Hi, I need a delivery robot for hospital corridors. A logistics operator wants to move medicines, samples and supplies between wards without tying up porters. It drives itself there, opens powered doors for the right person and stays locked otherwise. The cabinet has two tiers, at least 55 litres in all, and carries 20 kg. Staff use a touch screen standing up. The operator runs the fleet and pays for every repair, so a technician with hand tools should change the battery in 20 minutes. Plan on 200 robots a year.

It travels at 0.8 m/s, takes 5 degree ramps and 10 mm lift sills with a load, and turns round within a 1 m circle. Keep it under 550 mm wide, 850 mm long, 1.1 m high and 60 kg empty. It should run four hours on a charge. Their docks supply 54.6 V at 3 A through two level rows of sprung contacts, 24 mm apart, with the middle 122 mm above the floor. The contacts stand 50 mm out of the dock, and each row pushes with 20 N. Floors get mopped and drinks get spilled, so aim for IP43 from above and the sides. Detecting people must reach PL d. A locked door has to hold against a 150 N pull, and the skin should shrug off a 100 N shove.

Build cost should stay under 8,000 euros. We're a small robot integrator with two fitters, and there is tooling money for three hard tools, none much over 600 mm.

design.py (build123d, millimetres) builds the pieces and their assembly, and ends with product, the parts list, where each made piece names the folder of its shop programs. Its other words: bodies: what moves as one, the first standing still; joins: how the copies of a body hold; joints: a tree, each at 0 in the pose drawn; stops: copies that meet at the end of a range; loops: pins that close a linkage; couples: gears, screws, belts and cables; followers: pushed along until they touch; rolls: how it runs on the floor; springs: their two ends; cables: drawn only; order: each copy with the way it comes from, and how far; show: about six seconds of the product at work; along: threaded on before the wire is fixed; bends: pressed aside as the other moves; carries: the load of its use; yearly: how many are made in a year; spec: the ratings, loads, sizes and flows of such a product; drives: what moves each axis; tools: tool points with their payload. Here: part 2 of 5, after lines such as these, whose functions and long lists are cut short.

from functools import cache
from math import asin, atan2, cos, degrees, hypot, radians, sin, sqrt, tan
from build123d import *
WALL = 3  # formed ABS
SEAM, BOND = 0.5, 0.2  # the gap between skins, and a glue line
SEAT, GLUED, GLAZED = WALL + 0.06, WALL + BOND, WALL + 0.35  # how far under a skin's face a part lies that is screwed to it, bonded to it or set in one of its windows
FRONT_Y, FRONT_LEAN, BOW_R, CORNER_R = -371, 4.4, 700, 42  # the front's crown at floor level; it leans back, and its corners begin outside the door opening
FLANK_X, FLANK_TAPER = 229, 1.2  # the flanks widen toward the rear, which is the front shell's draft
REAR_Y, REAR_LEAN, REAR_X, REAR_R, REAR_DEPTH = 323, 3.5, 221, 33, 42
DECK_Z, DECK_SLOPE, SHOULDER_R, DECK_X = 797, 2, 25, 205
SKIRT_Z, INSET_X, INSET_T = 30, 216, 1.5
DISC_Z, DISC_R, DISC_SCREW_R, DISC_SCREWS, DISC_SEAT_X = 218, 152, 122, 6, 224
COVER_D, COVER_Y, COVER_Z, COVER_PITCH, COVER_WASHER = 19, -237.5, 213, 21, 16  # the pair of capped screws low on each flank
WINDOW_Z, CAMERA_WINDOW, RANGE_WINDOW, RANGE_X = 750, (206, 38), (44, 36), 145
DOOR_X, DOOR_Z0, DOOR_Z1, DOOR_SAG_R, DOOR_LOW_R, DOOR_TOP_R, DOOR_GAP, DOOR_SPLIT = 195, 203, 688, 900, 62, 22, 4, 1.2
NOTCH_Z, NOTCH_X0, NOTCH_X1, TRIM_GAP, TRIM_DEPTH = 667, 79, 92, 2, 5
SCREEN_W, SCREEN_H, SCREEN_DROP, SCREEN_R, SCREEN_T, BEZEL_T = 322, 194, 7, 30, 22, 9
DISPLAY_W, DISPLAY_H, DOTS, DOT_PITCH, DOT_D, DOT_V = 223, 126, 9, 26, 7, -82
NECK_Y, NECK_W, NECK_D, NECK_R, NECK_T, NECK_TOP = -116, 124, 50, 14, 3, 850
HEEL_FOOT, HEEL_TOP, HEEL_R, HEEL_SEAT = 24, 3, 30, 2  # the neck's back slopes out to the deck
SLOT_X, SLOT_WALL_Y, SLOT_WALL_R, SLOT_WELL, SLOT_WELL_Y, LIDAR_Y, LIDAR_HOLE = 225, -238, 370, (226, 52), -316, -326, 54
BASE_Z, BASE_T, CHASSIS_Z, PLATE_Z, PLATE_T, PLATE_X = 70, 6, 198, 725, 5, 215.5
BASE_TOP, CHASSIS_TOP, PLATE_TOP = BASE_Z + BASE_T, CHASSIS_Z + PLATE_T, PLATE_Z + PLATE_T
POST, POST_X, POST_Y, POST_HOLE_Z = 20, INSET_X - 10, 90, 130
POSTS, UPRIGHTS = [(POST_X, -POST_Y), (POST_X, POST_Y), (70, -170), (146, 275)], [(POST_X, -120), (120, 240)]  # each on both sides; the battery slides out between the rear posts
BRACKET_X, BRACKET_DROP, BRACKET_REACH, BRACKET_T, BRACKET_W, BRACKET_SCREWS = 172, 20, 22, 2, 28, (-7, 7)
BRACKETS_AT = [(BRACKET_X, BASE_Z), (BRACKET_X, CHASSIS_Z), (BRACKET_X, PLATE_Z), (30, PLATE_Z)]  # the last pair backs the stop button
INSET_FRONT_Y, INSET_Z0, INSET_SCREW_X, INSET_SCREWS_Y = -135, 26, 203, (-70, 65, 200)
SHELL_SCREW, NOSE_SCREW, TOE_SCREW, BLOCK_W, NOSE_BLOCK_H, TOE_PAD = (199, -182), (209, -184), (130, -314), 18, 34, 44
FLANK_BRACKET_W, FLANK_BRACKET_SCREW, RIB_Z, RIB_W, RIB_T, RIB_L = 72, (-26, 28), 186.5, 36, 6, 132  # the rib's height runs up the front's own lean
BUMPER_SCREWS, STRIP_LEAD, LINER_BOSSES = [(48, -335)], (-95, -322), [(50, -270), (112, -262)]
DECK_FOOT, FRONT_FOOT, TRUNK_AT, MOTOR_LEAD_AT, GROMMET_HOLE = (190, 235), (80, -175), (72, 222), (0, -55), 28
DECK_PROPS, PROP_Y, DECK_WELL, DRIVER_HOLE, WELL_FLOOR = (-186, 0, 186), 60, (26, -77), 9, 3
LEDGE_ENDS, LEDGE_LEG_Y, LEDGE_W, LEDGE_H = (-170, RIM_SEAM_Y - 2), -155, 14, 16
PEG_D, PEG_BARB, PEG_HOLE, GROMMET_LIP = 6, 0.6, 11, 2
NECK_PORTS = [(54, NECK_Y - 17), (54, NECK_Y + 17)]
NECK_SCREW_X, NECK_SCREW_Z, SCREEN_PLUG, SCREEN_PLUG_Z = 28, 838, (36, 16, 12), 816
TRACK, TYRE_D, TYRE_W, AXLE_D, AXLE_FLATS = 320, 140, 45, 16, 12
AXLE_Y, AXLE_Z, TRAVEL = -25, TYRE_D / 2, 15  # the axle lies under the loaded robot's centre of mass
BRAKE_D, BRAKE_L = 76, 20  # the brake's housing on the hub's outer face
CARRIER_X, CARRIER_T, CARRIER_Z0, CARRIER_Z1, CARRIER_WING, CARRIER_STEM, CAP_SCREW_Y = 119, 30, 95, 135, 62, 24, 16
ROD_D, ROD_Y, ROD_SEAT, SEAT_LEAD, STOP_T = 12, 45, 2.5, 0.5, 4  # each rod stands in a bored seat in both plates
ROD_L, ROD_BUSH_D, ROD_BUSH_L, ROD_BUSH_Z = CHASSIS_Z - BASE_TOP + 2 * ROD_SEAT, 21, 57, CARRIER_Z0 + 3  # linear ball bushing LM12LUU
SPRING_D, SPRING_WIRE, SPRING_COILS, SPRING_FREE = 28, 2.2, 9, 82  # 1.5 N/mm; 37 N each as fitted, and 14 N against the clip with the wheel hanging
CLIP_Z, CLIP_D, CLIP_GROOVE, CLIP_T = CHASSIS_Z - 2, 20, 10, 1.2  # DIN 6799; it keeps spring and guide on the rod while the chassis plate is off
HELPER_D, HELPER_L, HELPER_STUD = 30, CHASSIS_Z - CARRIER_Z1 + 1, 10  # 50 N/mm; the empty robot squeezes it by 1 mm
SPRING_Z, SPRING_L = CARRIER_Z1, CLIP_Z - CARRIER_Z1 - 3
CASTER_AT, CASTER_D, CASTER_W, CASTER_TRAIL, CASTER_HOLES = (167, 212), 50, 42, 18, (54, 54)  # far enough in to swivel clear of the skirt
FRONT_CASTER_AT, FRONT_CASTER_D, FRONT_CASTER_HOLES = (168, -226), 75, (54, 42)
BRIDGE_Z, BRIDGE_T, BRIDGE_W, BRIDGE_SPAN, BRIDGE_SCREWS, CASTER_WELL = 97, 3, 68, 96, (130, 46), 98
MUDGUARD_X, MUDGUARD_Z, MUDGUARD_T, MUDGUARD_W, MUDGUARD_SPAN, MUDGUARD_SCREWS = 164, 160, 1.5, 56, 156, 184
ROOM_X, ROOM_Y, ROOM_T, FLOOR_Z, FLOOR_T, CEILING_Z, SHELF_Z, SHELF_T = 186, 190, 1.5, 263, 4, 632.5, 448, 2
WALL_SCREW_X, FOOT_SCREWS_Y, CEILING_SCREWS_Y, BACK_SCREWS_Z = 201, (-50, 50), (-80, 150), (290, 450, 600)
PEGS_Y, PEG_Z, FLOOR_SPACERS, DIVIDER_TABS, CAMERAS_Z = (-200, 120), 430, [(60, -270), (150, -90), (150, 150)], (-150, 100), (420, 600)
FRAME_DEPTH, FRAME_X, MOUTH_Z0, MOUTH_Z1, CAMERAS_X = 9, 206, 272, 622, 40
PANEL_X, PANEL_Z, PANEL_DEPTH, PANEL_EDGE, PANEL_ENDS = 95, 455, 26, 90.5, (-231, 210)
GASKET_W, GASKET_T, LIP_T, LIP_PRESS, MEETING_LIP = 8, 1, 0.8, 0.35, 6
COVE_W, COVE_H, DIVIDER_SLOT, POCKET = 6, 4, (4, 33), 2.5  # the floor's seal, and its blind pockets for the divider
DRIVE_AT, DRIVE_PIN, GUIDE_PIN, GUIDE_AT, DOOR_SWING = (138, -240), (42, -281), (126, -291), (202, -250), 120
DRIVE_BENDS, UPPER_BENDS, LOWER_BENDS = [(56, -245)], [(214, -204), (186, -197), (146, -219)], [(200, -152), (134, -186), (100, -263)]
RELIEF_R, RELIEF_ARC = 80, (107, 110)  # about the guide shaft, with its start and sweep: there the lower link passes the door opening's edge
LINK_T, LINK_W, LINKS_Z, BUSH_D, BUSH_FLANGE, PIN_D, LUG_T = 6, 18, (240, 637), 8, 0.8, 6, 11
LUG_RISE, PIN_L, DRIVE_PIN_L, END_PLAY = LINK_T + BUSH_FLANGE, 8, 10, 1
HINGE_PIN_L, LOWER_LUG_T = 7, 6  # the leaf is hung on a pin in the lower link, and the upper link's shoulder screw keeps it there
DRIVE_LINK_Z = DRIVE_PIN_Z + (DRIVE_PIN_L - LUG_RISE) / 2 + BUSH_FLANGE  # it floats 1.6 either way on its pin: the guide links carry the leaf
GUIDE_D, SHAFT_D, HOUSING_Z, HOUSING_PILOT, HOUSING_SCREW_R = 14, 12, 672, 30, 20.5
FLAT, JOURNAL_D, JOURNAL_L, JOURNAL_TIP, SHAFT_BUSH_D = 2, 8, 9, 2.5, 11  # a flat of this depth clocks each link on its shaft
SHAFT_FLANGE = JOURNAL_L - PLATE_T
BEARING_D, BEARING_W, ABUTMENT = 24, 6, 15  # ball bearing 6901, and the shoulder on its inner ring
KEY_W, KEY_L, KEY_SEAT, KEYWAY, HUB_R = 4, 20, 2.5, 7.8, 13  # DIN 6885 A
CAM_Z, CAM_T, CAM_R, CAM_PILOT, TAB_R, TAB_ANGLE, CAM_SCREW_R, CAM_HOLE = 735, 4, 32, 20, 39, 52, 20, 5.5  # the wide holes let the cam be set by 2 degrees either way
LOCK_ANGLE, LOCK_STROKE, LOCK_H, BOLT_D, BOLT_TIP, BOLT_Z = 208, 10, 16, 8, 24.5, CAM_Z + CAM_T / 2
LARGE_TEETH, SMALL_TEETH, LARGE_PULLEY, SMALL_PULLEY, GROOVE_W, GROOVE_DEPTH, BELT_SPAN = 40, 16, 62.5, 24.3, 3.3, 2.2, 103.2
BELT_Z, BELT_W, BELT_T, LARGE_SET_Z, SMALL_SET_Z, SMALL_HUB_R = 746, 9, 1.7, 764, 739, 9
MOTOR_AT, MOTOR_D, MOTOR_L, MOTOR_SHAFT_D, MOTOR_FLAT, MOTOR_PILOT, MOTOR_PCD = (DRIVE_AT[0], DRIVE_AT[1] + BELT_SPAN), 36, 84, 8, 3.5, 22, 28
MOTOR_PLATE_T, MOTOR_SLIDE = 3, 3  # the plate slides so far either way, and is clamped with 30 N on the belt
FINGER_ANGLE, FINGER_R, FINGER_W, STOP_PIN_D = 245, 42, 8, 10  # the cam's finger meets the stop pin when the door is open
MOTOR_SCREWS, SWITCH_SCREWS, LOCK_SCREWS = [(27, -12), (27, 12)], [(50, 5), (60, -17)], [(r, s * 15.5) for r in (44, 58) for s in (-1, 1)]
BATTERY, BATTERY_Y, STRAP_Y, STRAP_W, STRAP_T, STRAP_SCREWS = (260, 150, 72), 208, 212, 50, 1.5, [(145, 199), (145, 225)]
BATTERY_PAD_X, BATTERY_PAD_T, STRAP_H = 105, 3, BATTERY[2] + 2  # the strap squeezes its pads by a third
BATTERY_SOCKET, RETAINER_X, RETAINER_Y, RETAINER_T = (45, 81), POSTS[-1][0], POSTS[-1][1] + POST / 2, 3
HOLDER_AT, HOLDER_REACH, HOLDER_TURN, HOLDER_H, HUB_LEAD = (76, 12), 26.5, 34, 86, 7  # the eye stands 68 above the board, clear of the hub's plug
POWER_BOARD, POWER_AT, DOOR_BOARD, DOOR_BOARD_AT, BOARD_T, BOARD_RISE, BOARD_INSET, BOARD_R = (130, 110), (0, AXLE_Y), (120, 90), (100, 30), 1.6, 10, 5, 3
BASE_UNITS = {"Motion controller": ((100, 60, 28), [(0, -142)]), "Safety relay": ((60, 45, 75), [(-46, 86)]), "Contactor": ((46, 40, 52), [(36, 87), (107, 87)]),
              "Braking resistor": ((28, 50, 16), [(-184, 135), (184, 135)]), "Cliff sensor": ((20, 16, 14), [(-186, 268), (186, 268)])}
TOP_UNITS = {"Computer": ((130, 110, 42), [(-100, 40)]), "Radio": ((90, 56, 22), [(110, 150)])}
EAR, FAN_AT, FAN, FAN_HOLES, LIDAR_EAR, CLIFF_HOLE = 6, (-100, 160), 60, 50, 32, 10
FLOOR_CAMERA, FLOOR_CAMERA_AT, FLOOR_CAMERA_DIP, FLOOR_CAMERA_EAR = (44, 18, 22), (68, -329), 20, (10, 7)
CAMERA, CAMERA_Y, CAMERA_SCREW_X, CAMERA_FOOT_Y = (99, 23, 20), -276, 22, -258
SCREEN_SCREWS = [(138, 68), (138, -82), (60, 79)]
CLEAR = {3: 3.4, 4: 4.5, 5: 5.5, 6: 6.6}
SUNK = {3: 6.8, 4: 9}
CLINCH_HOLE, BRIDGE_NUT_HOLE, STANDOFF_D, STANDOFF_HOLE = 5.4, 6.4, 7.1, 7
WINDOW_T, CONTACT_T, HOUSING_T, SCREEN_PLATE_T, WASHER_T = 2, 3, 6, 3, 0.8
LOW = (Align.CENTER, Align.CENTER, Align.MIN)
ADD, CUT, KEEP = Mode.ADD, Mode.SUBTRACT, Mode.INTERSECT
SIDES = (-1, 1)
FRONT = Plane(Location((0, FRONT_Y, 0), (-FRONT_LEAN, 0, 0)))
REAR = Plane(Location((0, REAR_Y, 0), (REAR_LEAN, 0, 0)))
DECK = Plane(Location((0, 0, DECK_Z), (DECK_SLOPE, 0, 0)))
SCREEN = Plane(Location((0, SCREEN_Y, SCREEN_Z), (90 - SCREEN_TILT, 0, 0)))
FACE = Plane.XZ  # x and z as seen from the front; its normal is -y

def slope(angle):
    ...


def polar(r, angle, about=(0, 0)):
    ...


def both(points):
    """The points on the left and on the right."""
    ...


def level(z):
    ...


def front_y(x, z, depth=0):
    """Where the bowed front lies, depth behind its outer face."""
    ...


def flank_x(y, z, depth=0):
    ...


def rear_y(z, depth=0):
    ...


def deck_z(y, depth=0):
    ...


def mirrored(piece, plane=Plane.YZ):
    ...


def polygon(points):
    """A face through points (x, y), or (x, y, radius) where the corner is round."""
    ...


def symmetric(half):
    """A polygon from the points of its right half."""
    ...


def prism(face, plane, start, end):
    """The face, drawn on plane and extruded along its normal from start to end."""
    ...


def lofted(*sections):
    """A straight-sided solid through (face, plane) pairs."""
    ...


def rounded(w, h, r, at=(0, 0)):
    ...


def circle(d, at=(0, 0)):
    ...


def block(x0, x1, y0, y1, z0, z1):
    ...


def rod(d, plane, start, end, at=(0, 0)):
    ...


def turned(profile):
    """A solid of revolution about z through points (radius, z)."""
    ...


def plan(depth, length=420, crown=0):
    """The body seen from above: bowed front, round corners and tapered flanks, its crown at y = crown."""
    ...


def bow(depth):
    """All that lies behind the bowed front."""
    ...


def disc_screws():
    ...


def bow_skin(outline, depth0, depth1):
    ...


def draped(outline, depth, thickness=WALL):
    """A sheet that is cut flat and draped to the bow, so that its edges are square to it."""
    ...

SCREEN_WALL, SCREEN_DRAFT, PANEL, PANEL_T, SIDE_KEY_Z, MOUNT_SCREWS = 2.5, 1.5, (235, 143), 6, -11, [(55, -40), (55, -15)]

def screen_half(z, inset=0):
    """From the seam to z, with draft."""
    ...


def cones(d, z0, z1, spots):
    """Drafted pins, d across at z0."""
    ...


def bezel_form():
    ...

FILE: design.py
def make_screen_bezel():
    t, bosses = SCREEN_WALL, both(SCREEN_SCREWS)
    with BuildPart() as part:
        add(bezel_form())
        with BuildPart(mode=CUT) as room:
            add(screen_half(-t, t))
            fillet(room.edges().group_by(Axis.Z)[-1], 1)
        add([prism(rounded(PANEL[0] + 4, PANEL[1] + 4, 2.5), Plane.XY, -2 * t, -t), *cones(8, -t, -BEZEL_T, bosses)])
        fillet([e for e in part.edges().filter_by(GeomType.CIRCLE) if abs(e.radius - 4) < 0.01 and abs(e.center().Z + t) < 0.01], 0.8)
        add([rod(4, Plane.XY, -BEZEL_T, -t, at) for at in bosses], mode=CUT)
        add([prism(rounded(PANEL[0] + 1, PANEL[1] + 1, 1), Plane.XY, -2 * t, -t), prism(rounded(DISPLAY_W, DISPLAY_H, 1.5), Plane.XY, -t, 0)], mode=CUT)
        with Locations((0, DOT_V)), GridLocations(DOT_PITCH, 0, DOTS, 1):
            Hole(DOT_D / 2)
    return part.part


def back_form():
    """With the wells for the screws' heads."""
    with BuildPart() as part:
        add(screen_half(-SCREEN_T))
        fillet(part.edges().group_by(Axis.Z)[0], 4)
        add(cones(6.6, -SCREEN_T, -BEZEL_T - 3, both(SCREEN_SCREWS)), mode=CUT)
    return part.part


def screen_port():
    return rounded(60, 30, 8, (0, -27))


def make_screen_plate():
    """Lies in the screen's back, and spreads a push on the screen's edge to the mount's screws."""
    with BuildPart() as part:
        with BuildSketch():
            add(rounded(200, 132, 6, (0, -4)))
            add(screen_port(), mode=CUT)
        extrude(amount=SCREEN_PLATE_T)
        with Locations(*both(MOUNT_SCREWS)):
            Hole(CLEAR[3] / 2)
    return part.part


def make_screen_back():
    t, floor = SCREEN_WALL, SCREEN_WALL - SCREEN_T
    with BuildPart() as part:
        add(back_form())
        with BuildPart(mode=CUT) as room:
            add(screen_half(floor, t))
            fillet(room.edges().group_by(Axis.Z)[0], 4 - t)
            add([*cones(10.4, floor, -BEZEL_T, both(SCREEN_SCREWS)), *cones(3.4, floor, -t - PANEL_T, both([(110, -64), (110, 64)]))], mode=CUT)  # the pins back the display
            fillet([e for e in room.edges().group_by(Axis.Z)[0].filter_by(GeomType.CIRCLE) if e.radius < 6], 0.8)
        add([rod(CLEAR[3], Plane.XY, -SCREEN_T, -BEZEL_T, at) for at in both(SCREEN_SCREWS + MOUNT_SCREWS)], mode=CUT)
        add(prism(screen_port(), Plane.XY, -SCREEN_T, floor), mode=CUT)
        add(prism(symmetric([(6.2, SIDE_KEY_Z - 2.2), (6.5, -BEZEL_T)]), Plane.YZ, -SCREEN_W / 2 - 1, t + 1 - SCREEN_W / 2), mode=CUT)
    return part.part


def make_screen_mount():
    """A hollow wedge under the screen, whose spigot plugs into the neck."""
    inner, seat = NECK_D / 2 - NECK_T - 0.3, SCREEN.offset(-SCREEN_T)

    def wedge(inset):
        side = polygon([(-196 + inset, NECK_TOP + inset), (NECK_Y + NECK_D / 2 - inset, NECK_TOP + inset), (NECK_Y + NECK_D / 2 - inset, NECK_TOP + 24 - inset / 2, 12 - inset), (-154, 919 - inset * 1.3)])
        return prism(side, Plane.YZ, inset - NECK_W / 2, NECK_W / 2 - inset)

    with BuildPart() as part:
        add(block(-44, 44, NECK_Y - inner, NECK_Y + inner, NECK_SCREW_Z - 10, NECK_TOP + 1))
        chamfer(part.edges().group_by(Axis.Z)[0], 1)
        add(wedge(0))
        add([wedge(WALL), block(-40, 40, NECK_Y - inner + 3, NECK_Y + inner - 10, NECK_SCREW_Z - 11, NECK_TOP + 6)], mode=CUT)
        split(bisect_by=seat, keep=Keep.BOTTOM)
        add([rod(11, seat, -10, 0, at) for at in both(MOUNT_SCREWS)])
        add([rod(4, seat, -8, 0, at) for at in both(MOUNT_SCREWS)], mode=CUT)
        add([rod(5, FACE, -NECK_Y - inner - 1, -NECK_Y - inner + 11, (s * NECK_SCREW_X, NECK_SCREW_Z)) for s in SIDES], mode=CUT)
    return part.part


def neck_section():
    """An extruded hollow profile with four screw ports."""
    with BuildSketch() as sketch:
        add(rounded(NECK_W - 2 * NECK_T, NECK_D - 2 * NECK_T, NECK_R - NECK_T))
        add([circle(10, (x, y - NECK_Y)) for x, y in both(NECK_PORTS)], mode=CUT)
    with BuildSketch() as section:
        add(rounded(NECK_W, NECK_D, NECK_R))
        add([max(sketch.faces(), key=lambda f: f.area), *(circle(4.2, (x, y - NECK_Y)) for x, y in both(NECK_PORTS))], mode=CUT)
    return section.face()


END_THREAD = 14


def make_neck():
    with BuildPart() as part:
        add(prism(neck_section(), Plane.XY, 0, NECK_TOP - PLATE_TOP))
        add([rod(5, Plane.XY, 0, END_THREAD, (x, y - NECK_Y)) for x, y in both(NECK_PORTS)], mode=CUT)
        add([rod(CLEAR[4], FACE, -NECK_D / 2, 0, (s * NECK_SCREW_X, NECK_SCREW_Z - PLATE_TOP)) for s in SIDES], mode=CUT)
    return part.part


def make_neck_heel():
    """Blends the neck's back into the deck, and covers the deck's two front screws."""
    back = NECK_Y + NECK_D / 2
    section = lambda out, r: rounded(NECK_W, 80, r, (0, back + out - 40))
    neck = lambda grow: rounded(NECK_W + 2 * grow, NECK_D + 2 * grow, NECK_R + grow, (0, NECK_Y))
    with BuildPart() as part:
        add(lofted((section(HEEL_FOOT, HEEL_R), level(deck_z(NECK_Y))), (section(HEEL_TOP, NECK_R), level(NECK_TOP))))
        split(bisect_by=DECK.offset(BOND), keep=Keep.TOP)
        split(bisect_by=FACE.offset(5 - back), keep=Keep.BOTTOM)
        add([prism(neck(0), Plane.XY, PLATE_TOP, NECK_TOP + 1), prism(neck(3.5), DECK, 0, 3)], mode=CUT)
        add(prism(polygon([(back - 1, DECK_Z - 6), (back + HEEL_FOOT - 1.5, DECK_Z - 6), (back + 8, NECK_SCREW_Z - 8), (back - 1, NECK_SCREW_Z - 8)]), Plane.YZ, -36, 36), mode=CUT)
        for at in both([(NECK_SCREW_X, NECK_SCREW_Z)]):
            add([rod(CLEAR[4], FACE, -back - HEEL_FOOT, -back, at), rod(DRIVER_HOLE, FACE, -back - HEEL_FOOT, -back - HEEL_SEAT, at)], mode=CUT)
    return part.part


# ---------------------------------------------------------------- Frame
def square(at, pitch):
    return [(at[0] + i * pitch[0] / 2, at[1] + j * pitch[1] / 2) for i in SIDES for j in SIDES]


def board_holes(size, at=(0, 0)):
    return square(at, [v - 2 * BOARD_INSET for v in size])


def ears(units):
    return [(x + s * (size[0] / 2 + EAR), y) for size, spots in units.values() for x, y in spots for s in SIDES]


def bracket_screws(z):
    return both([(x + dx, rear_y(z, SEAT) - BRACKET_REACH) for x, under in BRACKETS_AT if under == z for dx in BRACKET_SCREWS])


def round_drive(points, angle):
    """Points given along and across a ray from the right drive shaft."""
    return [polar(hypot(*p), angle + degrees(atan2(p[1], p[0])), DRIVE_AT) for p in points]


ROD_SPOTS = both([(CARRIER_X, AXLE_Y + s * ROD_Y) for s in SIDES])
CASTER_SCREWS, FRONT_CASTER_SCREWS = both(square(CASTER_AT, CASTER_HOLES)), both(square(FRONT_CASTER_AT, FRONT_CASTER_HOLES))
BRIDGE_SPOTS, MUDGUARD_SPOTS = both(square(FRONT_CASTER_AT, BRIDGE_SCREWS[::-1])), both([(MUDGUARD_X, AXLE_Y + s * MUDGUARD_SCREWS / 2) for s in SIDES])
FLOOR_CAMERA_SPOTS = both([(FLOOR_CAMERA_AT[0] + x, FLOOR_CAMERA_AT[1] + y) for x, y in both([FLOOR_CAMERA_EAR])])
HOUSING_SPOTS = [polar(HOUSING_SCREW_R, 90 + 120 * k) for k in range(3)]
HOUSING_SCREWS = both([(DRIVE_AT[0] + x, DRIVE_AT[1] + y) for x, y in HOUSING_SPOTS])
MOTOR_SPOTS = both([(MOTOR_AT[0] + x, MOTOR_AT[1] + y) for x, y in both(MOTOR_SCREWS)])
SWITCH_SPOTS = both([p for a in (TAB_ANGLE, TAB_ANGLE + DOOR_SWING) for p in round_drive(SWITCH_SCREWS, a)])
LOCK_SPOTS = both(round_drive(LOCK_SCREWS, LOCK_ANGLE))
STOP_PIN_SPOTS = both(round_drive([(FINGER_R - 5, (FINGER_W + STOP_PIN_D) / 2)], FINGER_ANGLE + DOOR_SWING))
GEARBOX_SCREWS = [polar(MOTOR_PCD / 2, 45 + 90 * k) for k in range(4)]
INSET_SPOTS = both([(INSET_SCREW_X, y) for y in INSET_SCREWS_Y])
FOOT_SPOTS = both([(WALL_SCREW_X, y) for y in FOOT_SCREWS_Y])
FLANK_BRACKET_AT = (flank_x(COVER_Y, COVER_Z, SEAT), COVER_Y)
FLANK_BRACKET_SPOTS = both([polar(s * FLANK_BRACKET_SCREW[1], 90 - FLANK_TAPER, polar(FLANK_BRACKET_SCREW[0], -FLANK_TAPER, FLANK_BRACKET_AT)) for s in SIDES])
LEDGE_SPOTS = both([(INSET_SCREW_X, LEDGE_LEG_Y)])
LIDAR_SCREWS, CAMERA_FEET = both([(LIDAR_EAR, LIDAR_Y)]), both([(CAMERA_SCREW_X, CAMERA_FOOT_Y)])
CHASSIS_GROMMETS, PLATE_GROMMETS = both([TRUNK_AT]), [*both([TRUNK_AT]), MOTOR_LEAD_AT]

# Each plate's drilled holes, by how they are finished
BASE_HOLES = {("tap", 5): CASTER_SCREWS + BRIDGE_SPOTS + both(STRAP_SCREWS), ("tap", 3): board_holes(POWER_BOARD, POWER_AT),
              ("tap", 4): both(BUMPER_SCREWS) + LIDAR_SCREWS + FLOOR_CAMERA_SPOTS + MUDGUARD_SPOTS + ears(BASE_UNITS) + bracket_screws(BASE_Z),
              ("drill", CLEAR[5]): both(POSTS) + ROD_SPOTS, ("drill", CLEAR[4]): both([*LINER_BOSSES, NOSE_SCREW, TOE_SCREW, HOLDER_AT])}
CHASSIS_HOLES = {("tap", 4): both(FLOOR_SPACERS) + FLANK_BRACKET_SPOTS + bracket_screws(CHASSIS_Z), ("ream", SHAFT_BUSH_D): both([GUIDE_AT]),
                 ("drill", CLEAR[5]): both(POSTS + UPRIGHTS) + ROD_SPOTS, ("drill", CLEAR[4]): FOOT_SPOTS}
DOOR_PLATE_HOLES = {("tap", 3): SWITCH_SPOTS + LOCK_SPOTS + board_holes(DOOR_BOARD, DOOR_BOARD_AT), ("tap", 5): STOP_PIN_SPOTS, ("ream", SHAFT_BUSH_D): both([GUIDE_AT]),
                    ("tap", 4): INSET_SPOTS + LEDGE_SPOTS + MOTOR_SPOTS + both([SHELL_SCREW, DECK_WELL]) + CAMERA_FEET + ears(TOP_UNITS) + square(FAN_AT, (FAN_HOLES, FAN_HOLES)) + bracket_screws(PLATE_Z),
                    ("drill", CLEAR[5]): both(UPRIGHTS + NECK_PORTS), ("drill", CLEAR[4]): HOUSING_SCREWS + both([DECK_FOOT])}
# And its bored seats: diameter, places, and from which height to which
BASE_SEATS = (ROD_D + 0.02, ROD_SPOTS, BASE_T - ROD_SEAT, BASE_T)
CHASSIS_SEATS = (ROD_D + 0.02, ROD_SPOTS, 0, ROD_SEAT)
DOOR_PLATE_SEATS = (HOUSING_PILOT + 0.04, both([DRIVE_AT]), 0, PLATE_T)


def plate(outline, thickness, holes, seats):
    bore, places, z0, z1 = seats
    with BuildPart() as part:
        add(prism(outline, Plane.XY, 0, thickness))
        for (_, d), spots in holes.items():
            with Locations(*spots):
                Hole(d / 2)
        add([rod(bore, Plane.XY, z0, z1, at) for at in places], mode=CUT)
        if z1 - z0 < thickness:  # a lead-in for the rods
            rims = part.edges().filter_by(GeomType.CIRCLE).filter_by(lambda e: abs(2 * e.radius - bore) < 0.001).group_by(Axis.Z)
            chamfer(rims[-1 if z0 else 0], SEAT_LEAD)
    return part.part


def deck_plate(z, depth, rear, windows):
    """A plate that follows the front at this depth and ends short of the rear shell."""
    with BuildSketch() as sketch:
        add(plan(depth, 720, FRONT_Y + z * slope(FRONT_LEAN)))
        add(polygon([(-PLATE_X, -400), (PLATE_X, -400), (PLATE_X, rear, 25), (-PLATE_X, rear, 25)]), mode=KEEP)
        add(windows, mode=CUT)
    return sketch.face()


def base_outline():
    x0, x1, half, brake = (TRACK - TYRE_W) / 2 - 4, (TRACK + TYRE_W) / 2 + 4, TYRE_D / 2 + 6, BRAKE_D / 2 + 4
    well = [(68, 28, 8), (x0, 28, 3), (x0, half, 6), (x1, half, 6), (x1, brake, 3), (x1 + BRAKE_L, brake, 6)]
    wells = [polygon([(s * x, AXLE_Y + y * k, r) for k in SIDES for x, y, r in well[::k]]) for s in SIDES]
    wells += [rounded(60, 64, 3, at) for at in both([(PLATE_X, FRONT_CASTER_AT[1])])]  # the casters' wells are open to the side
    rounds = ((CASTER_WELL, both([FRONT_CASTER_AT])), (CLIFF_HOLE, BASE_UNITS["Cliff sensor"][1]), (10, [STRIP_LEAD]))
    return deck_plate(BASE_Z, 11, rear_y(BASE_TOP, 12), [*wells, *(circle(d, at) for d, spots in rounds for at in spots)])

def chassis_outline():
    windows = [rounded(180, 230, 25, (0, -10)), *(rounded(100, 70, 20, (s * 75, 160)) for s in SIDES)]
    return deck_plate(CHASSIS_TOP, FRAME_DEPTH + WALL + 2, rear_y(CHASSIS_TOP, 12), [*windows, *(circle(GROMMET_HOLE, at) for at in CHASSIS_GROMMETS)])


def door_plate_outline():
    half = [(56, -275, 6), (64, -286, 6), (186, -286, 6), (PLATE_X, -252, 6), (PLATE_X, rear_y(PLATE_TOP, 11), 25)]
    with BuildSketch() as sketch:
        add(symmetric(half))
        add([circle(d, at) for d, spots in ((GROMMET_HOLE, PLATE_GROMMETS), (PEG_HOLE, both([FRONT_FOOT])), (FAN - 4, [FAN_AT])) for at in spots], mode=CUT)
        add([rounded(MOTOR_D + 1, MOTOR_D + 1 + 2 * MOTOR_SLIDE, 99, at) for at in both([MOTOR_AT])], mode=CUT)
        add(rounded(50, 24, 99, (0, NECK_Y)), mode=CUT)
    return sketch.face()


def make_base_plate():
    return plate(base_outline(), BASE_T, BASE_HOLES, BASE_SEATS)


def make_chassis_plate():
    return plate(chassis_outline(), PLATE_T, CHASSIS_HOLES, CHASSIS_SEATS)


def make_door_plate():
    return plate(door_plate_outline(), PLATE_T, DOOR_PLATE_HOLES, DOOR_PLATE_SEATS)


def end_threads(length):
    return [rod(5, Plane.XY, 0, END_THREAD), rod(5, Plane.XY, length - END_THREAD, length)]


def make_post():
    length = CHASSIS_Z - BASE_TOP
    with BuildPart() as part:
        Box(POST, POST, length, align=LOW)
        add([*end_threads(length), rod(4, Plane.YZ, -POST / 2, POST / 2, (0, POST_HOLE_Z - BASE_TOP))], mode=CUT)
        for z, way in ((END_THREAD, 1), (length - END_THREAD, -1)):
            add(turned([(0, z), (2.1, z), (2.1, z + way * 3), (0, z + way * 4.3)]), mode=CUT)
    return part.part


def upright_section():
    """20 x 20 profile with 6 mm slots."""
    with BuildSketch() as sketch:
        RectangleRounded(POST, POST, 1.5)
        Circle(4.2 / 2, mode=CUT)
        with PolarLocations(0, 4):
            add(polygon([(x, s * y) for s in SIDES for x, y in [(4.2, 2.4), (7, 5.2), (8.2, 5.2), (8.2, 3.1), (10.5, 3.1)][::s]]), mode=CUT)
    return sketch.face()


def make_upright():
    length = PLATE_Z - CHASSIS_TOP
    with BuildPart() as part:
        add(prism(upright_section(), Plane.XY, 0, length))
        add(end_threads(length), mode=CUT)
    return part.part


def flange(start, end, out, toward, t, length, angle=90, radius=None):
    """A bend and its leg. start and end lie on the sheet's inner face, where the bend begins; out leads away from the sheet; length is the leg's flat."""
    start, end, out, toward, r = Vector(start), Vector(end), Vector(out).normalized(), Vector(toward).normalized(), radius or t
    on = lambda size, a: polar(size, a - 90, (0, r))
    with BuildSketch() as sketch:
        with BuildLine():
            for size in (r, r + t):
                ThreePointArc(on(size, 0), on(size, angle / 2), on(size, angle))
            Line(on(r, 0), on(r + t, 0))
            Polyline(on(r, angle), polar(length, angle, on(r, angle)), polar(length, angle, on(r + t, angle)), on(r + t, angle))
        make_face()
    with BuildPart() as part:
        extrude(Plane(start, out, out.cross(toward)) * sketch.face(), (end - start).length, dir=(end - start).normalized())
    return part.part


def make_rear_bracket():
    """Hangs under a plate; its origin is where the plate's underside meets the rear shell's inside."""
    t, w, angle = BRACKET_T, BRACKET_W / 2, 90 - REAR_LEAN
    back = 2 * t * slope(angle / 2)
    face = Plane((0, rear_y(-BRACKET_DROP) - rear_y(0, SEAT), -BRACKET_DROP), z_dir=REAR.y_dir).offset(-SEAT)
    with BuildPart() as part:
        add(prism(polygon([(-w, -BRACKET_REACH - 8, 3), (w, -BRACKET_REACH - 8, 3), (w, -back), (-w, -back)]), Plane.XY, -t, 0))
        add(flange((-w, -back, -t), (w, -back, -t), (0, 1, 0), (0, 0, -1), t, BRACKET_DROP + 5, angle))
        add([rod(CLINCH_HOLE, face, -3, 1), *(rod(CLEAR[4], Plane.XY, -t, 0, (x, -BRACKET_REACH)) for x in BRACKET_SCREWS)], mode=CUT)
    return part.part


def make_flank_bracket():
    """Two feet under the chassis plate, either side of the guide shaft's bush, and a leg that backs the front shell at x = 0."""
    t, w, (x, y) = BRACKET_T, FLANK_BRACKET_W / 2, FLANK_BRACKET_SCREW
    half = [(-2 * t, w), (x - 8, w, 3), (x - 8, y - 8, 3), (x + 10, y - 8, 3)]
    with BuildPart() as part:
        add(prism(polygon([(u, s * v, *r) for s in SIDES for u, v, *r in half[::s]]), Plane.XY, -t, 0))
        add(flange((-2 * t, -w, 0), (-2 * t, w, 0), (1, 0, 0), (0, 0, 1), t, COVER_Z - CHASSIS_Z + 8))
        add([rod(CLEAR[4], Plane.XY, -t, 0, (x, s * y)) for s in SIDES], mode=CUT)
        add([rod(CLINCH_HOLE, Plane.YZ, -t, 0, (s * COVER_PITCH / 2, COVER_Z - CHASSIS_Z)) for s in SIDES], mode=CUT)
    return part.part


@cache
def make_right_inset():
    t, top, edge = INSET_T, PLATE_TOP - INSET_T, lambda z: (rear_y(z, REAR_DEPTH - 8), z)
    with BuildPart() as part:
        add(prism(polygon([(INSET_FRONT_Y, SKIRT_Z + 2, 5), (50, SKIRT_Z + 2), (90, INSET_Z0, 20), (*edge(INSET_Z0), 5), (*edge(top), 5), (INSET_FRONT_Y, top, 5)]), Plane.YZ, INSET_X, INSET_X + t))
        add(flange((INSET_X, INSET_SCREWS_Y[0] - 20, top), (INSET_X, INSET_SCREWS_Y[-1] + 15, top), (0, 0, 1), (-1, 0, 0), t, 20))
        add([rod(CLEAR[4], Plane.XY, PLATE_TOP, PLATE_TOP + t, (INSET_SCREW_X, y)) for y in INSET_SCREWS_Y], mode=CUT)
        add([rod(CLEAR[4], Plane.YZ, INSET_X, INSET_X + t, (s * POST_Y, POST_HOLE_Z)) for s in SIDES], mode=CUT)
        add([rod(STANDOFF_HOLE, Plane.YZ, INSET_X, INSET_X + t, (y, DISC_Z + z)) for y, z in disc_screws()], mode=CUT)
        add(rod(150, Plane.YZ, INSET_X, INSET_X + t, (0, DISC_Z)), mode=CUT)  # hand hole to the drive unit
    return part.part


def make_left_inset():
    return mirrored(make_right_inset())


def make_battery_tray():
    w, d, t = BATTERY[0] / 2 - 5, BATTERY[1] / 2 + 0.5 - STRAP_T, STRAP_T
    with BuildPart() as part:
        add([block(-w, w, -d, d, 0, t), prism(rounded(2 * STRAP_SCREWS[0][0] + 18, STRAP_W, 3, (0, STRAP_Y - BATTERY_Y)), Plane.XY, 0, t)])
        add(flange((-w, -d, t), (w, -d, t), (0, -1, 0), (0, 0, 1), t, 14))  # the battery slides in from behind, up to this lip
        add([rod(CLEAR[5], Plane.XY, 0, t, (x, y - BATTERY_Y)) for x, y in both(STRAP_SCREWS)], mode=CUT)
    return part.part


def hat(span, width, height, t, foot):
    """A hoop along x, span by height inside, that stands on two feet."""
    x, w = span / 2, width / 2
    with BuildPart() as part:
        add(block(t - x, x - t, -w, w, height, height + t))
        for s in SIDES:
            add(flange((s * (x - t), -w, height), (s * (x - t), w, height), (s, 0, 0), (0, 0, -1), t, height - 3 * t))
            add(flange((s * (x + t), -w, 2 * t), (s * (x + t), w, 2 * t), (0, 0, -1), (s, 0, 0), t, foot))
    return part.part


def make_battery_strap():
    with BuildPart() as part:
        add(hat(BATTERY[0] + 1, STRAP_W, STRAP_H, STRAP_T, 20))
        add([rod(CLEAR[5], Plane.XY, 0, STRAP_T, (x, y - STRAP_Y)) for x, y in both(STRAP_SCREWS)], mode=CUT)
    return part.part


def make_battery_retainer():
    """Across the rear posts; with its two screws out, the battery draws out from under its strap."""
    with BuildPart() as part:
        add(prism(rounded(2 * RETAINER_X + POST, 32, 4), Plane.XY, 0, RETAINER_T))
        with Locations(*both([(RETAINER_X, 0)])):
            Hole(CLEAR[4] / 2)
    return part.part


def make_caster_bridge():
    """Spans a front caster's well; the caster goes in and out from below."""
    with BuildPart() as part:
        add(hat(BRIDGE_SPAN, BRIDGE_W, BRIDGE_Z - BASE_TOP, BRIDGE_T, 19))
        with Locations(*square((0, 0), BRIDGE_SCREWS)):
            Hole(CLEAR[5] / 2)
        with Locations(*square((0, 0), FRONT_CASTER_HOLES[::-1])):
            Hole(BRIDGE_NUT_HOLE / 2)
    return part.part


def make_mudguard():
    """Catches what the tyre throws, and lets it run back through the well."""
    with BuildPart() as part:
        add(hat(MUDGUARD_SPAN, MUDGUARD_W, MUDGUARD_Z - BASE_TOP, MUDGUARD_T, 18))
        with Locations(*both([(MUDGUARD_SCREWS / 2, 0)])):
            Hole(CLEAR[4] / 2)
    return part.part


def make_camera_bracket():
    t, w = BRACKET_T, CAMERA_SCREW_X + 10
    with BuildPart() as part:
        add(prism(polygon([(-w, 2 * t), (w, 2 * t), (w, 26, 3), (-w, 26, 3)]), Plane.XY, 0, t))
        add(flange((-w, 2 * t, t), (w, 2 * t, t), (0, -1, 0), (0, 0, 1), t, WINDOW_Z - PLATE_TOP + 4))
        add([rod(CLEAR[4], Plane.XY, 0, t, (x, y - CAMERA_Y)) for x, y in CAMERA_FEET], mode=CUT)
        add([rod(CLEAR[3], FACE, -t, 0, (s * CAMERA_SCREW_X, WINDOW_Z - PLATE_TOP)) for s in SIDES], mode=CUT)
    return part.part


# ---------------------------------------------------------------- Suspension; z = 0 is the wheel's axle
CLAMP_GAP, CAP_TOP, CAP_H, CAP_THREAD, BUSH_SEAT_D = 4, 2, 18, 14, ROD_BUSH_D + 0.04


def carrier_outline():
    z0, z1 = CARRIER_Z0 - AXLE_Z, CARRIER_Z1 - AXLE_Z
    return symmetric([(CARRIER_STEM, CLAMP_GAP), (CARRIER_STEM, z0, 7), (CARRIER_WING, z0, 2), (CARRIER_WING, z1, 2)])


def make_carrier():
    with BuildPart() as part:
        add(prism(carrier_outline(), Plane.YZ, -CARRIER_T / 2, CARRIER_T / 2))
        add(block(-20, 20, -AXLE_D / 2 - 0.05, AXLE_D / 2 + 0.05, 0, AXLE_FLATS / 2), mode=CUT)
        with Locations((0, -ROD_Y, CARRIER_Z1 - AXLE_Z), (0, ROD_Y, CARRIER_Z1 - AXLE_Z)):
            CounterBoreHole(ROD_D / 2 + 1, BUSH_SEAT_D / 2, CARRIER_Z1 - ROD_BUSH_Z)
        with Locations((0, -CAP_SCREW_Y, CLAMP_GAP), (0, CAP_SCREW_Y, CLAMP_GAP), Location((0, 0, CARRIER_Z1 - AXLE_Z), (180, 0, 0))):
            add(turned([(0, 0), (3, 0), (3, CAP_THREAD), (2.5, CAP_THREAD), (2.5, CAP_THREAD + 4), (0, CAP_THREAD + 5.5)]), mode=CUT)
    return part.part


def make_axle_cap():
    """Draws the hub shaft's flats against the carrier."""
    with BuildPart() as part:
        add(prism(rounded(CARRIER_T, 2 * CARRIER_STEM, 3), Plane.XY, CAP_TOP - CAP_H, CAP_TOP))
        add(block(-20, 20, -AXLE_D / 2 - 0.05, AXLE_D / 2 + 0.05, -AXLE_FLATS / 2, 3), mode=CUT)
        with Locations((0, -CAP_SCREW_Y), (0, CAP_SCREW_Y)):
            Hole(CLEAR[6] / 2)
    return part.part


def bush_profile(bore, d, length, flange_d, flange_t):
    """From the flange's face at z = 0 up to a lead-in at the far end."""
    return [(bore / 2, 0), (flange_d / 2, 0), (flange_d / 2, flange_t), (d / 2, flange_t), (d / 2, length - 0.4), (d / 2 - 0.3, length), (bore / 2, length)]


SPRING_GUIDE = bush_profile(ROD_D + 0.2, SPRING_D - 2 * SPRING_WIRE - 1, CLIP_Z - ROD_BUSH_Z - ROD_BUSH_L - TRAVEL, SPRING_D + 1, 3)
PIVOT_BUSH = bush_profile(PIN_D + 0.05, BUSH_D + 0.04, BUSH_FLANGE + PLATE_T, 12, BUSH_FLANGE)
SHAFT_BUSH = bush_profile(JOURNAL_D + 0.05, SHAFT_BUSH_D + 0.04, JOURNAL_L, GUIDE_D, SHAFT_FLANGE)


def make_rod_bush():
    with BuildPart() as part:
        Cylinder(ROD_BUSH_D / 2, ROD_BUSH_L, align=LOW)
        chamfer(part.edges().filter_by(GeomType.CIRCLE), 0.5)
        Hole(ROD_D / 2 + 0.02)
    return part.part


def make_spring_guide():
    return turned(SPRING_GUIDE)


def ring(d, bore, z0, z1):
    return turned([(bore / 2, z0), (d / 2, z0), (d / 2, z1), (bore / 2, z1)])


def make_spring():
    return ring(SPRING_D, SPRING_D - 2 * SPRING_WIRE, 0, SPRING_L)


def make_rod_clip():
    with BuildPart() as part:
        with BuildSketch():
            Circle(CLIP_D / 2)
            Circle(CLIP_GROOVE / 2, mode=CUT)
            with Locations((CLIP_D / 2, 0)):
                Rectangle(CLIP_D, 0.86 * CLIP_GROOVE, mode=CUT)
        extrude(amount=CLIP_T)
    return part.part


def make_helper_spring():
    """Stands on the carrier and bears on the chassis plate."""
    return turned([*shank(6, HELPER_STUD), (3, 0), (HELPER_D / 2, 0), (HELPER_D / 2, HELPER_L, 3), (0, HELPER_L)])


def make_droop_stop():
    return ring(24, ROD_D - 0.4, 0, STOP_T)


# ---------------------------------------------------------------- Cargo room
@cache
def make_right_wall():
    """A shallow pan: its flanges take the chassis plate, the ceiling, the back wall and the door frame."""
    t, x, depth = ROOM_T, ROOM_X + ROOM_T, FRAME_DEPTH + WALL
    z0, z1, back, seat = CHASSIS_TOP + 2 * t, CEILING_Z - 2 * t, ROOM_Y - 2 * t, ROOM_X + 11
    turn = degrees(atan2(seat, sqrt((BOW_R - depth) ** 2 - seat ** 2)))
    ahead = -FRONT.y_dir
    edge = lambda z: front_y(seat, z, depth) - (seat - ROOM_X) * slope(turn) + 2 * t * slope(45 + turn / 2) + 0.1
    low, high = MOUTH_Z0 - 4, MOUTH_Z1 + 2
    with BuildPart() as part:
        add(prism(polygon([(back, z0), (back, z1), (edge(z1), z1), (edge(FLOOR_Z), FLOOR_Z), (-145, FLOOR_Z, 8), (-145, z0, 3)]), Plane.YZ, ROOM_X, x))
        add(flange((x, FOOT_SCREWS_Y[0] - 22, z0), (x, FOOT_SCREWS_Y[1] + 22, z0), (0, 0, -1), (1, 0, 0), t, 21))
        add(flange((x, CEILING_SCREWS_Y[0] - 20, z1), (x, CEILING_SCREWS_Y[1] + 25, z1), (0, 0, 1), (1, 0, 0), t, 21))
        add(flange((x, back, FLOOR_Z), (x, back, z1 - 8), (0, 1, 0), (1, 0, 0), t, 21))
        add(flange((x, edge(low), low), (x, edge(high), high), ahead, (1, 0, 0), t, 15, 90 + turn))
        add([rod(CLINCH_HOLE, level(z), -t, t, (WALL_SCREW_X, y)) for z, ys in ((CHASSIS_TOP, FOOT_SCREWS_Y), (CEILING_Z, CEILING_SCREWS_Y)) for y in ys], mode=CUT)
        add([rod(CLINCH_HOLE, FACE, -ROOM_Y, t - ROOM_Y, (WALL_SCREW_X, z)) for z in BACK_SCREWS_Z], mode=CUT)
        add([rod(STANDOFF_HOLE, Plane.YZ, ROOM_X, x, (y, PEG_Z)) for y in PEGS_Y], mode=CUT)
    return part.part


def make_left_wall():
    return mirrored(make_right_wall())


def room_outline(z, half, rear, gap=0.4):
    """Seen from above: up to the door frame at height z."""
    with BuildSketch() as sketch:
        with Locations((0, front_y(0, z) + BOW_R)):
            Circle(BOW_R - FRAME_DEPTH - WALL - gap)
        add(polygon([(-half, -400), (half, -400), (half, rear, 2), (-half, rear, 2)]), mode=KEEP)
    return sketch.face()


def divider_slots():
    return [rounded(*DIVIDER_SLOT, 99, (0, y)) for y in DIVIDER_TABS]


def floor_outline():
    return room_outline(FLOOR_Z + FLOOR_T, ROOM_X - 0.4, ROOM_Y - 0.4)


def make_floor_seal():
    """A cove round the floor that presses on the walls and the sill, so that the floor holds a spill of 0.7 litres."""
    edge = lambda inset: room_outline(FLOOR_Z + FLOOR_T, ROOM_X - inset, ROOM_Y - inset, inset)
    with BuildPart() as part:
        add(prism(edge(-LIP_PRESS), Plane.XY, 0, COVE_H))
        add(lofted((edge(COVE_W), level(0)), (edge(1.5), level(COVE_H))), mode=CUT)
    return part.part


def make_cargo_floor():
    with BuildPart() as part:
        add(prism(floor_outline(), Plane.XY, 0, FLOOR_T))
        add([prism(slot, Plane.XY, FLOOR_T - POCKET, FLOOR_T) for slot in divider_slots()], mode=CUT)
        with Locations(*((x, y, FLOOR_T) for x, y in both(FLOOR_SPACERS))):
            CounterSinkHole(CLEAR[4] / 2, SUNK[4] / 2, counter_sink_angle=90)
    return part.part


CEILING_SPOTS, BACK_SPOTS = both([(WALL_SCREW_X, y) for y in CEILING_SCREWS_Y]), both([(WALL_SCREW_X, z) for z in BACK_SCREWS_Z])


def make_ceiling():
    with BuildPart() as part:
        add(prism(room_outline(CEILING_Z + ROOM_T, ROOM_X + ROOM_T, ROOM_Y + ROOM_T), Plane.XY, 0, ROOM_T))
        add(prism(rounded(2 * WALL_SCREW_X + 18, CEILING_SCREWS_Y[1] - CEILING_SCREWS_Y[0] + 36, 4, (0, sum(CEILING_SCREWS_Y) / 2)), Plane.XY, 0, ROOM_T))
        with Locations(*CEILING_SPOTS):
            Hole(CLEAR[4] / 2)
    return part.part


def make_back_wall():
    with BuildPart() as part:
        add(prism(rounded(2 * WALL_SCREW_X + 18, CEILING_Z - FLOOR_Z + 4.5, 4, (0, (CEILING_Z + FLOOR_Z - 5.5) / 2)), Plane.XY, 0, ROOM_T))
        with Locations(*BACK_SPOTS):
            Hole(CLEAR[4] / 2)
        with Locations(*((CAMERAS_X, z) for z in CAMERAS_Z)):
            Hole(8)
    return part.part


def make_shelf():
    """Hooks over four pegs by the notches in its side flanges."""
    t, x, y0, y1 = SHELF_T, ROOM_X - 1 - 2 * SHELF_T, -260, ROOM_Y - 2
    seat = PEG_Z - SHELF_Z
    with BuildPart() as part:
        add(block(-x, x, y0, y1, -t, 0))
        add([flange((s * x, y0 + 4, -t), (s * x, y1, -t), (s, 0, 0), (0, 0, -1), t, 22) for s in SIDES])
        add(flange((4 - x, y0, -t), (x - 4, y0, -t), (0, -1, 0), (0, 0, -1), t, 14))
        add([prism(rounded(STANDOFF_D + 0.6, 30, 99, (y, seat + STANDOFF_D / 2 - 15)), Plane.YZ, -200, 200) for y in PEGS_Y], mode=CUT)
        add([prism(slot, Plane.XY, -t, 0) for slot in divider_slots()], mode=CUT)
    return part.part


def make_divider():
    height = SHELF_Z - SHELF_T - FLOOR_Z - FLOOR_T - 0.5
    with BuildPart() as part:
        with BuildSketch():
            add(polygon([(-250, 0, 6), (ROOM_Y - COVE_W, 0, 6), (ROOM_Y - COVE_W, height, 6), (-250, height, 6)]))
            add([polygon([(y - 15, 0.2 - POCKET, 1), (y + 15, 0.2 - POCKET, 1), (y + 15, height + SHELF_T + 0.5, 1), (y - 15, height + SHELF_T + 0.5, 1)]) for y in DIVIDER_TABS])
        extrude(amount=3)
    return part.part


# ---------------------------------------------------------------- Doors
def mouth(grow=0):
    return rounded(2 * (ROOM_X + grow), MOUTH_Z1 - MOUTH_Z0 + 2 * grow, 12 + grow, (0, (MOUTH_Z0 + MOUTH_Z1) / 2))


def frame_outline():
    """The cargo room's mouth, and the slots through which the links reach the doors."""
    with BuildSketch() as sketch:
        add(polygon([(-FRAME_X, DOOR_Z0 - 11, 10), (FRAME_X, DOOR_Z0 - 11, 10), (FRAME_X, DOOR_Z1 + 10, 10), (-FRAME_X, DOOR_Z1 + 10, 10)]))
        add(mouth(), mode=CUT)
        for x0, z0, z1 in ((22, LINKS_Z[1] - 4, NOTCH_Z + 2), (98, LINKS_Z[0] - 4, FLOOR_Z + 0.5)):
            add([rounded(197 - x0, z1 - z0, 4, (s * (197 + x0) / 2, (z0 + z1) / 2)) for s in SIDES], mode=CUT)
        add([rounded(20, 20, 4, at) for at in both([(GUIDE_PIN[0], NOTCH_Z)])], mode=CUT)  # room to put in the upper pins
    return sketch.face()


def make_door_frame():
    return draped(frame_outline(), FRAME_DEPTH)


def make_door_gasket():
    """A foot, a web and a thin lip, as the shut doors fold it with about 5 N each; free, the lip stands 2 mm further out."""
    face = WALL + GLUED - LIP_PRESS
    with BuildPart() as part:
        for width, depths in ((GASKET_W, (FRAME_DEPTH - GASKET_T, FRAME_DEPTH)), (0.5 + LIP_T, (face, FRAME_DEPTH)), (GASKET_W - 1.5, (face, face + LIP_T))):
            add(bow_skin(mouth(width) - mouth(0.5), *depths))
    return part.part


def panel_frame(side):
    """On the middle of the inner panel's raised field, with z toward the room."""
    turn, r = degrees(atan2(side * PANEL_X, BOW_R)), BOW_R - PANEL_DEPTH
    return FRONT.location * Pos(0, BOW_R, PANEL_Z) * Rot(0, 0, turn) * Plane((0, -r, 0), (-1, 0, 0), (0, 1, 0)).location


def bowed_rim(depth):
    """All that lies before the bow at this depth, in a panel's frame."""
    with BuildPart() as part:
        add(block(-130, 130, -260, 260, -40, 0))
        add(rod(2 * (BOW_R - depth), FACE, -300, 300, (0, BOW_R - PANEL_DEPTH)), mode=CUT)
    return part.part


@cache
def panel_form(depth):
    """The right inner panel from the side of the room: a bonding rim round a raised field that stiffens the leaf."""
    field = lambda grow: rounded(112 + 2 * grow, 290 + 2 * grow, 16 + grow, (0, -5))
    with BuildPart() as part:
        add(lofted((field(22 - 0.41 * depth), level(4 - PANEL_DEPTH - depth)), (field(-0.41 * depth), level(-depth))))
        fillet(part.faces().sort_by(Axis.Z)[-1].edges(), 10 - depth)
        add(bowed_rim(WALL + GLUED - depth))
    return part.part


def panel_outline():
    low, high = PANEL_ENDS
    return polygon([(-101.5, low, 54), (PANEL_EDGE, low, 5), (PANEL_EDGE, high, 5), (-101.5, high, 8)])


def make_meeting_seal():
    """On the right panel's inner edge; its lip crosses the gap between the leaves, and the left panel folds its last 2 mm over."""
    low, high, inner = PANEL_ENDS[0] + 5, PANEL_ENDS[1] - 5, WALL + GLUED
    with BuildPart() as part:
        for x0, x1, depth in ((0, GASKET_T, GLUED + 0.3), (0, MEETING_LIP, inner - LIP_T), (MEETING_LIP - LIP_T, MEETING_LIP, inner - 2)):
            with BuildPart():
                add(block(PANEL_EDGE + x0, PANEL_EDGE + x1, low, high, -30, 0))
                add(bowed_rim(inner), mode=KEEP)
                add(bowed_rim(depth), mode=CUT)
    return part.part


@cache
def make_right_door_panel():
    with BuildPart() as part:
        add(panel_form(0))
        add(panel_form(WALL), mode=CUT)
        add(prism(panel_outline(), Plane.XY, -30, 1), mode=KEEP)
    return part.part


def make_left_door_panel():
    return mirrored(make_right_door_panel())


def lug(z, t, pins, x0, x1, below):
    """A block for the link pins, which carries the pull between them, on a pad that is bonded to the inner panel."""
    with BuildPart() as part:
        add(bow_skin(rounded(x1 - x0, below + t + 1, 3, ((x0 + x1) / 2, z + (t + 1 - below) / 2)), WALL + GLUED, WALL + GLUED + 2.2))
        with BuildPart():
            (outer_x, outer_y), (inner_x, inner_y) = pins[0], pins[-1]
            add(prism(polygon([(inner_x - 14, outer_y - 70), (outer_x + 14, outer_y - 70), (outer_x + 8.8, outer_y + 9, 8), (inner_x - 8.8, inner_y + 9, 8)]), Plane.XY, z, z + t))
            add(bow(2 * WALL + 1), mode=KEEP)
        add(rod(BUSH_D + 0.15, level(z), 0, t, GUIDE_PIN), mode=CUT)
        if DRIVE_PIN in pins:
            add([rod(11, level(z), LINK_T, t, GUIDE_PIN), rod(6, level(z), 0, t, DRIVE_PIN)], mode=CUT)
    return part.part


@cache
def make_right_upper_lug():
    return lug(LINKS_Z[1] + LUG_RISE, LUG_T, [GUIDE_PIN, DRIVE_PIN], DRIVE_PIN[0] - 22, GUIDE_PIN[0] + 22, 12)


@cache
def make_right_lower_lug():
    return lug(LINKS_Z[0] + LUG_RISE, LOWER_LUG_T, [GUIDE_PIN], GUIDE_PIN[0] - 40, GUIDE_PIN[0] + 22, 21)


def make_left_upper_lug():
    return mirrored(make_right_upper_lug())


def make_left_lower_lug():
    return mirrored(make_right_lower_lug())


def relative(point, origin):
    return point[0] - origin[0], point[1] - origin[1]


def link(pivot, bends, pin, shaft, hole):
    """A flat link about its pivot, with its middle at z = 0, so that the left one is the right one turned over. Its eye fits the shaft's flat, which faces -y."""
    with BuildPart() as part:
        with BuildSketch():
            with BuildLine(mode=Mode.PRIVATE) as spine:
                FilletPolyline(*(relative(p, pivot) for p in (pivot, *bends, pin)), radius=20)
            add(Face(spine.wire().offset_2d(LINK_W / 2)))
            Circle(shaft / 2 + 6)
            with BuildSketch(mode=CUT):
                Circle(shaft / 2 + 0.06)
                with Locations((0, FLAT - 0.06)):
                    Rectangle(2 * shaft, shaft, mode=KEEP)
        extrude(amount=LINK_T / 2, both=True)
        with Locations(relative(pin, pivot)):
            Hole(hole / 2)
    return part.part


def make_drive_link():
    return link(DRIVE_AT, DRIVE_BENDS, DRIVE_PIN, SHAFT_D, BUSH_D)


def make_upper_guide_link():
    return link(GUIDE_AT, UPPER_BENDS, GUIDE_PIN, GUIDE_D, 5)


def make_lower_guide_link():
    """Its hook is relieved inside, where it swings round the front shell."""
    with BuildPart() as part:
        add(link(GUIDE_AT, LOWER_BENDS, GUIDE_PIN, GUIDE_D, 5))
        with BuildSketch():
            with BuildLine(mode=Mode.PRIVATE):
                way = CenterArc((0, 0), RELIEF_R - LINK_W / 2, *RELIEF_ARC)
            SlotArc(way, LINK_W)
        extrude(amount=LINK_T / 2, both=True, mode=CUT)
    return part.part


def make_shaft_bush():
    return turned(SHAFT_BUSH)


def make_pivot_bush():
    return turned(PIVOT_BUSH)


GUIDE_Z, JOURNAL_R = CHASSIS_TOP + SHAFT_FLANGE, (JOURNAL_D - 0.03) / 2
GUIDE_L = PLATE_Z - SHAFT_FLANGE - END_PLAY - GUIDE_Z
GUIDE_FLATS = [(0, LINKS_Z[0] + LINK_T - GUIDE_Z), (LINKS_Z[1] - GUIDE_Z, GUIDE_L)]  # each link stops against the end of its flat
GUIDE_SHAFT = [(0, -JOURNAL_L), (JOURNAL_R - 0.5, -JOURNAL_L), (JOURNAL_R, 0.5 - JOURNAL_L), (JOURNAL_R, 0), (GUIDE_D / 2, 0), (GUIDE_D / 2, GUIDE_L), (JOURNAL_R, GUIDE_L),
               (JOURNAL_R, GUIDE_L + JOURNAL_L - JOURNAL_TIP), (JOURNAL_R - JOURNAL_TIP, GUIDE_L + JOURNAL_L), (0, GUIDE_L + JOURNAL_L)]  # the cone finds the door plate's bush
# From here on z = 0 is the top of the door plate, and the key lies toward +x.
COLLAR_Z, SHAFT_END = (DRIVE_LINK_Z + LINK_T - PLATE_TOP, HOUSING_Z - PLATE_TOP), LARGE_SET_Z + 5 - PLATE_TOP
KEY_X, KEY_Z = SHAFT_D / 2 - KEY_SEAT, SHAFT_END - 2 - KEY_L / 2

DRIVE_SHAFT = [(0, COLLAR_Z[0] - LINK_T), (SHAFT_D / 2, COLLAR_Z[0] - LINK_T), (SHAFT_D / 2, COLLAR_Z[0]), (ABUTMENT / 2, COLLAR_Z[0]), (ABUTMENT / 2, COLLAR_Z[1]), (SHAFT_D / 2, COLLAR_Z[1]),
               (SHAFT_D / 2, SHAFT_END - 0.5), (SHAFT_D / 2 - 0.5, SHAFT_END), (0, SHAFT_END)]
FOOT, BEARING_SEAT = HOUSING_Z - PLATE_TOP, (BEARING_D - 0.01) / 2  # 24 K7
HOUSING = [(BEARING_D / 2 + 0.5, FOOT), (16, FOOT), (16, -PLATE_T - HOUSING_T), (25, -PLATE_T - HOUSING_T), (25, -PLATE_T), (HOUSING_PILOT / 2, -PLATE_T), (HOUSING_PILOT / 2, -0.5), (HOUSING_PILOT / 2 - 0.5, 0),
           (BEARING_D / 2 + 0.5, 0), (BEARING_SEAT, -0.5), (BEARING_SEAT, -BEARING_W), (10.8, -BEARING_W), (10.8, FOOT + BEARING_W), (BEARING_SEAT, FOOT + BEARING_W), (BEARING_SEAT, FOOT + 0.5)]


def grooves(d, teeth):
    """The gaps between a pulley's teeth."""
    with BuildPart() as part:
        with BuildSketch(level(TEETH_Z0)):
            with PolarLocations(d / 2, teeth):
                SlotOverall(2 * GROOVE_DEPTH, GROOVE_W)
        extrude(amount=TEETH_Z1 - TEETH_Z0)
    return part.part


TEETH_Z0, TEETH_Z1 = BELT_Z - 1 - PLATE_TOP, BELT_Z + BELT_W + 1 - PLATE_TOP
RIM_Z1, WEB_R = TEETH_Z1 + 3, 25
CAM_SEAT = CAM_Z + CAM_T - PLATE_TOP
LARGE = [(SHAFT_D / 2 + 0.01, 0), (ABUTMENT / 2, 0), (ABUTMENT / 2, 1), (CAM_PILOT / 2, 1), (CAM_PILOT / 2, CAM_SEAT), (BOLT_TIP - 0.5, CAM_SEAT), (BOLT_TIP - 0.5, TEETH_Z0),
         (LARGE_PULLEY / 2, TEETH_Z0), (LARGE_PULLEY / 2, TEETH_Z1), (WEB_R, TEETH_Z1), (WEB_R, RIM_Z1), (HUB_R, RIM_Z1), (HUB_R, SHAFT_END), (SHAFT_D / 2 + 0.01, SHAFT_END)]
CAM_SCREWS, KEYWAY_W = [(-CAM_SCREW_R, 0), (CAM_SCREW_R, 0)], KEY_W + 0.03


def shaft_flat(d, z0, z1):
    return block(d / 2 - FLAT, d, -d, d, z0, z1)


def make_guide_shaft():
    with BuildPart() as part:
        add(turned(GUIDE_SHAFT))
        add([shaft_flat(GUIDE_D, *span) for span in GUIDE_FLATS], mode=CUT)
    return part.part


def make_key():
    return prism(rounded(KEY_W, KEY_L, 99, (0, KEY_Z)), Plane.YZ, KEY_X, KEY_X + KEY_W)


def make_drive_shaft():
    with BuildPart() as part:
        add(turned(DRIVE_SHAFT))
        add([make_key(), shaft_flat(SHAFT_D, COLLAR_Z[0] - LINK_T, COLLAR_Z[0])], mode=CUT)
    return part.part


def make_bearing_housing():
    with BuildPart() as part:
        add(turned(HOUSING))
        add([rod(4, Plane.XY, -PLATE_T - HOUSING_T, -PLATE_T, at) for at in HOUSING_SPOTS], mode=CUT)
    return part.part


def make_large_pulley():
    with BuildPart() as part:
        add(turned(LARGE))
        add(grooves(LARGE_PULLEY, LARGE_TEETH), mode=CUT)
        add(block(0, KEYWAY, -KEYWAY_W / 2, KEYWAY_W / 2, 0, SHAFT_END), mode=CUT)
        add([rod(4, Plane.YZ, 0, HUB_R + 1, (0, LARGE_SET_Z - PLATE_TOP)), *(rod(CAM_HOLE, Plane.XY, CAM_SEAT, RIM_Z1, (y, x)) for x, y in CAM_SCREWS)], mode=CUT)
    return part.part


def make_small_pulley():
    bore, r, foot = MOTOR_SHAFT_D / 2, SMALL_PULLEY / 2, MOTOR_PLATE_T + 2
    with BuildPart() as part:
        add(turned([(bore, foot), (SMALL_HUB_R, foot), (SMALL_HUB_R, TEETH_Z0 - 1.5), (r + 2, TEETH_Z0 - 1.5), (r + 2, TEETH_Z0), (r, TEETH_Z0),
                    (r, TEETH_Z1), (r + 2, TEETH_Z1), (r + 2, TEETH_Z1 + 1.5), (bore, TEETH_Z1 + 1.5)]))
        add(grooves(SMALL_PULLEY, SMALL_TEETH), mode=CUT)
        add(rod(4, FACE, 0, SMALL_HUB_R + 1, (0, SMALL_SET_Z - PLATE_TOP)), mode=CUT)
    return part.part
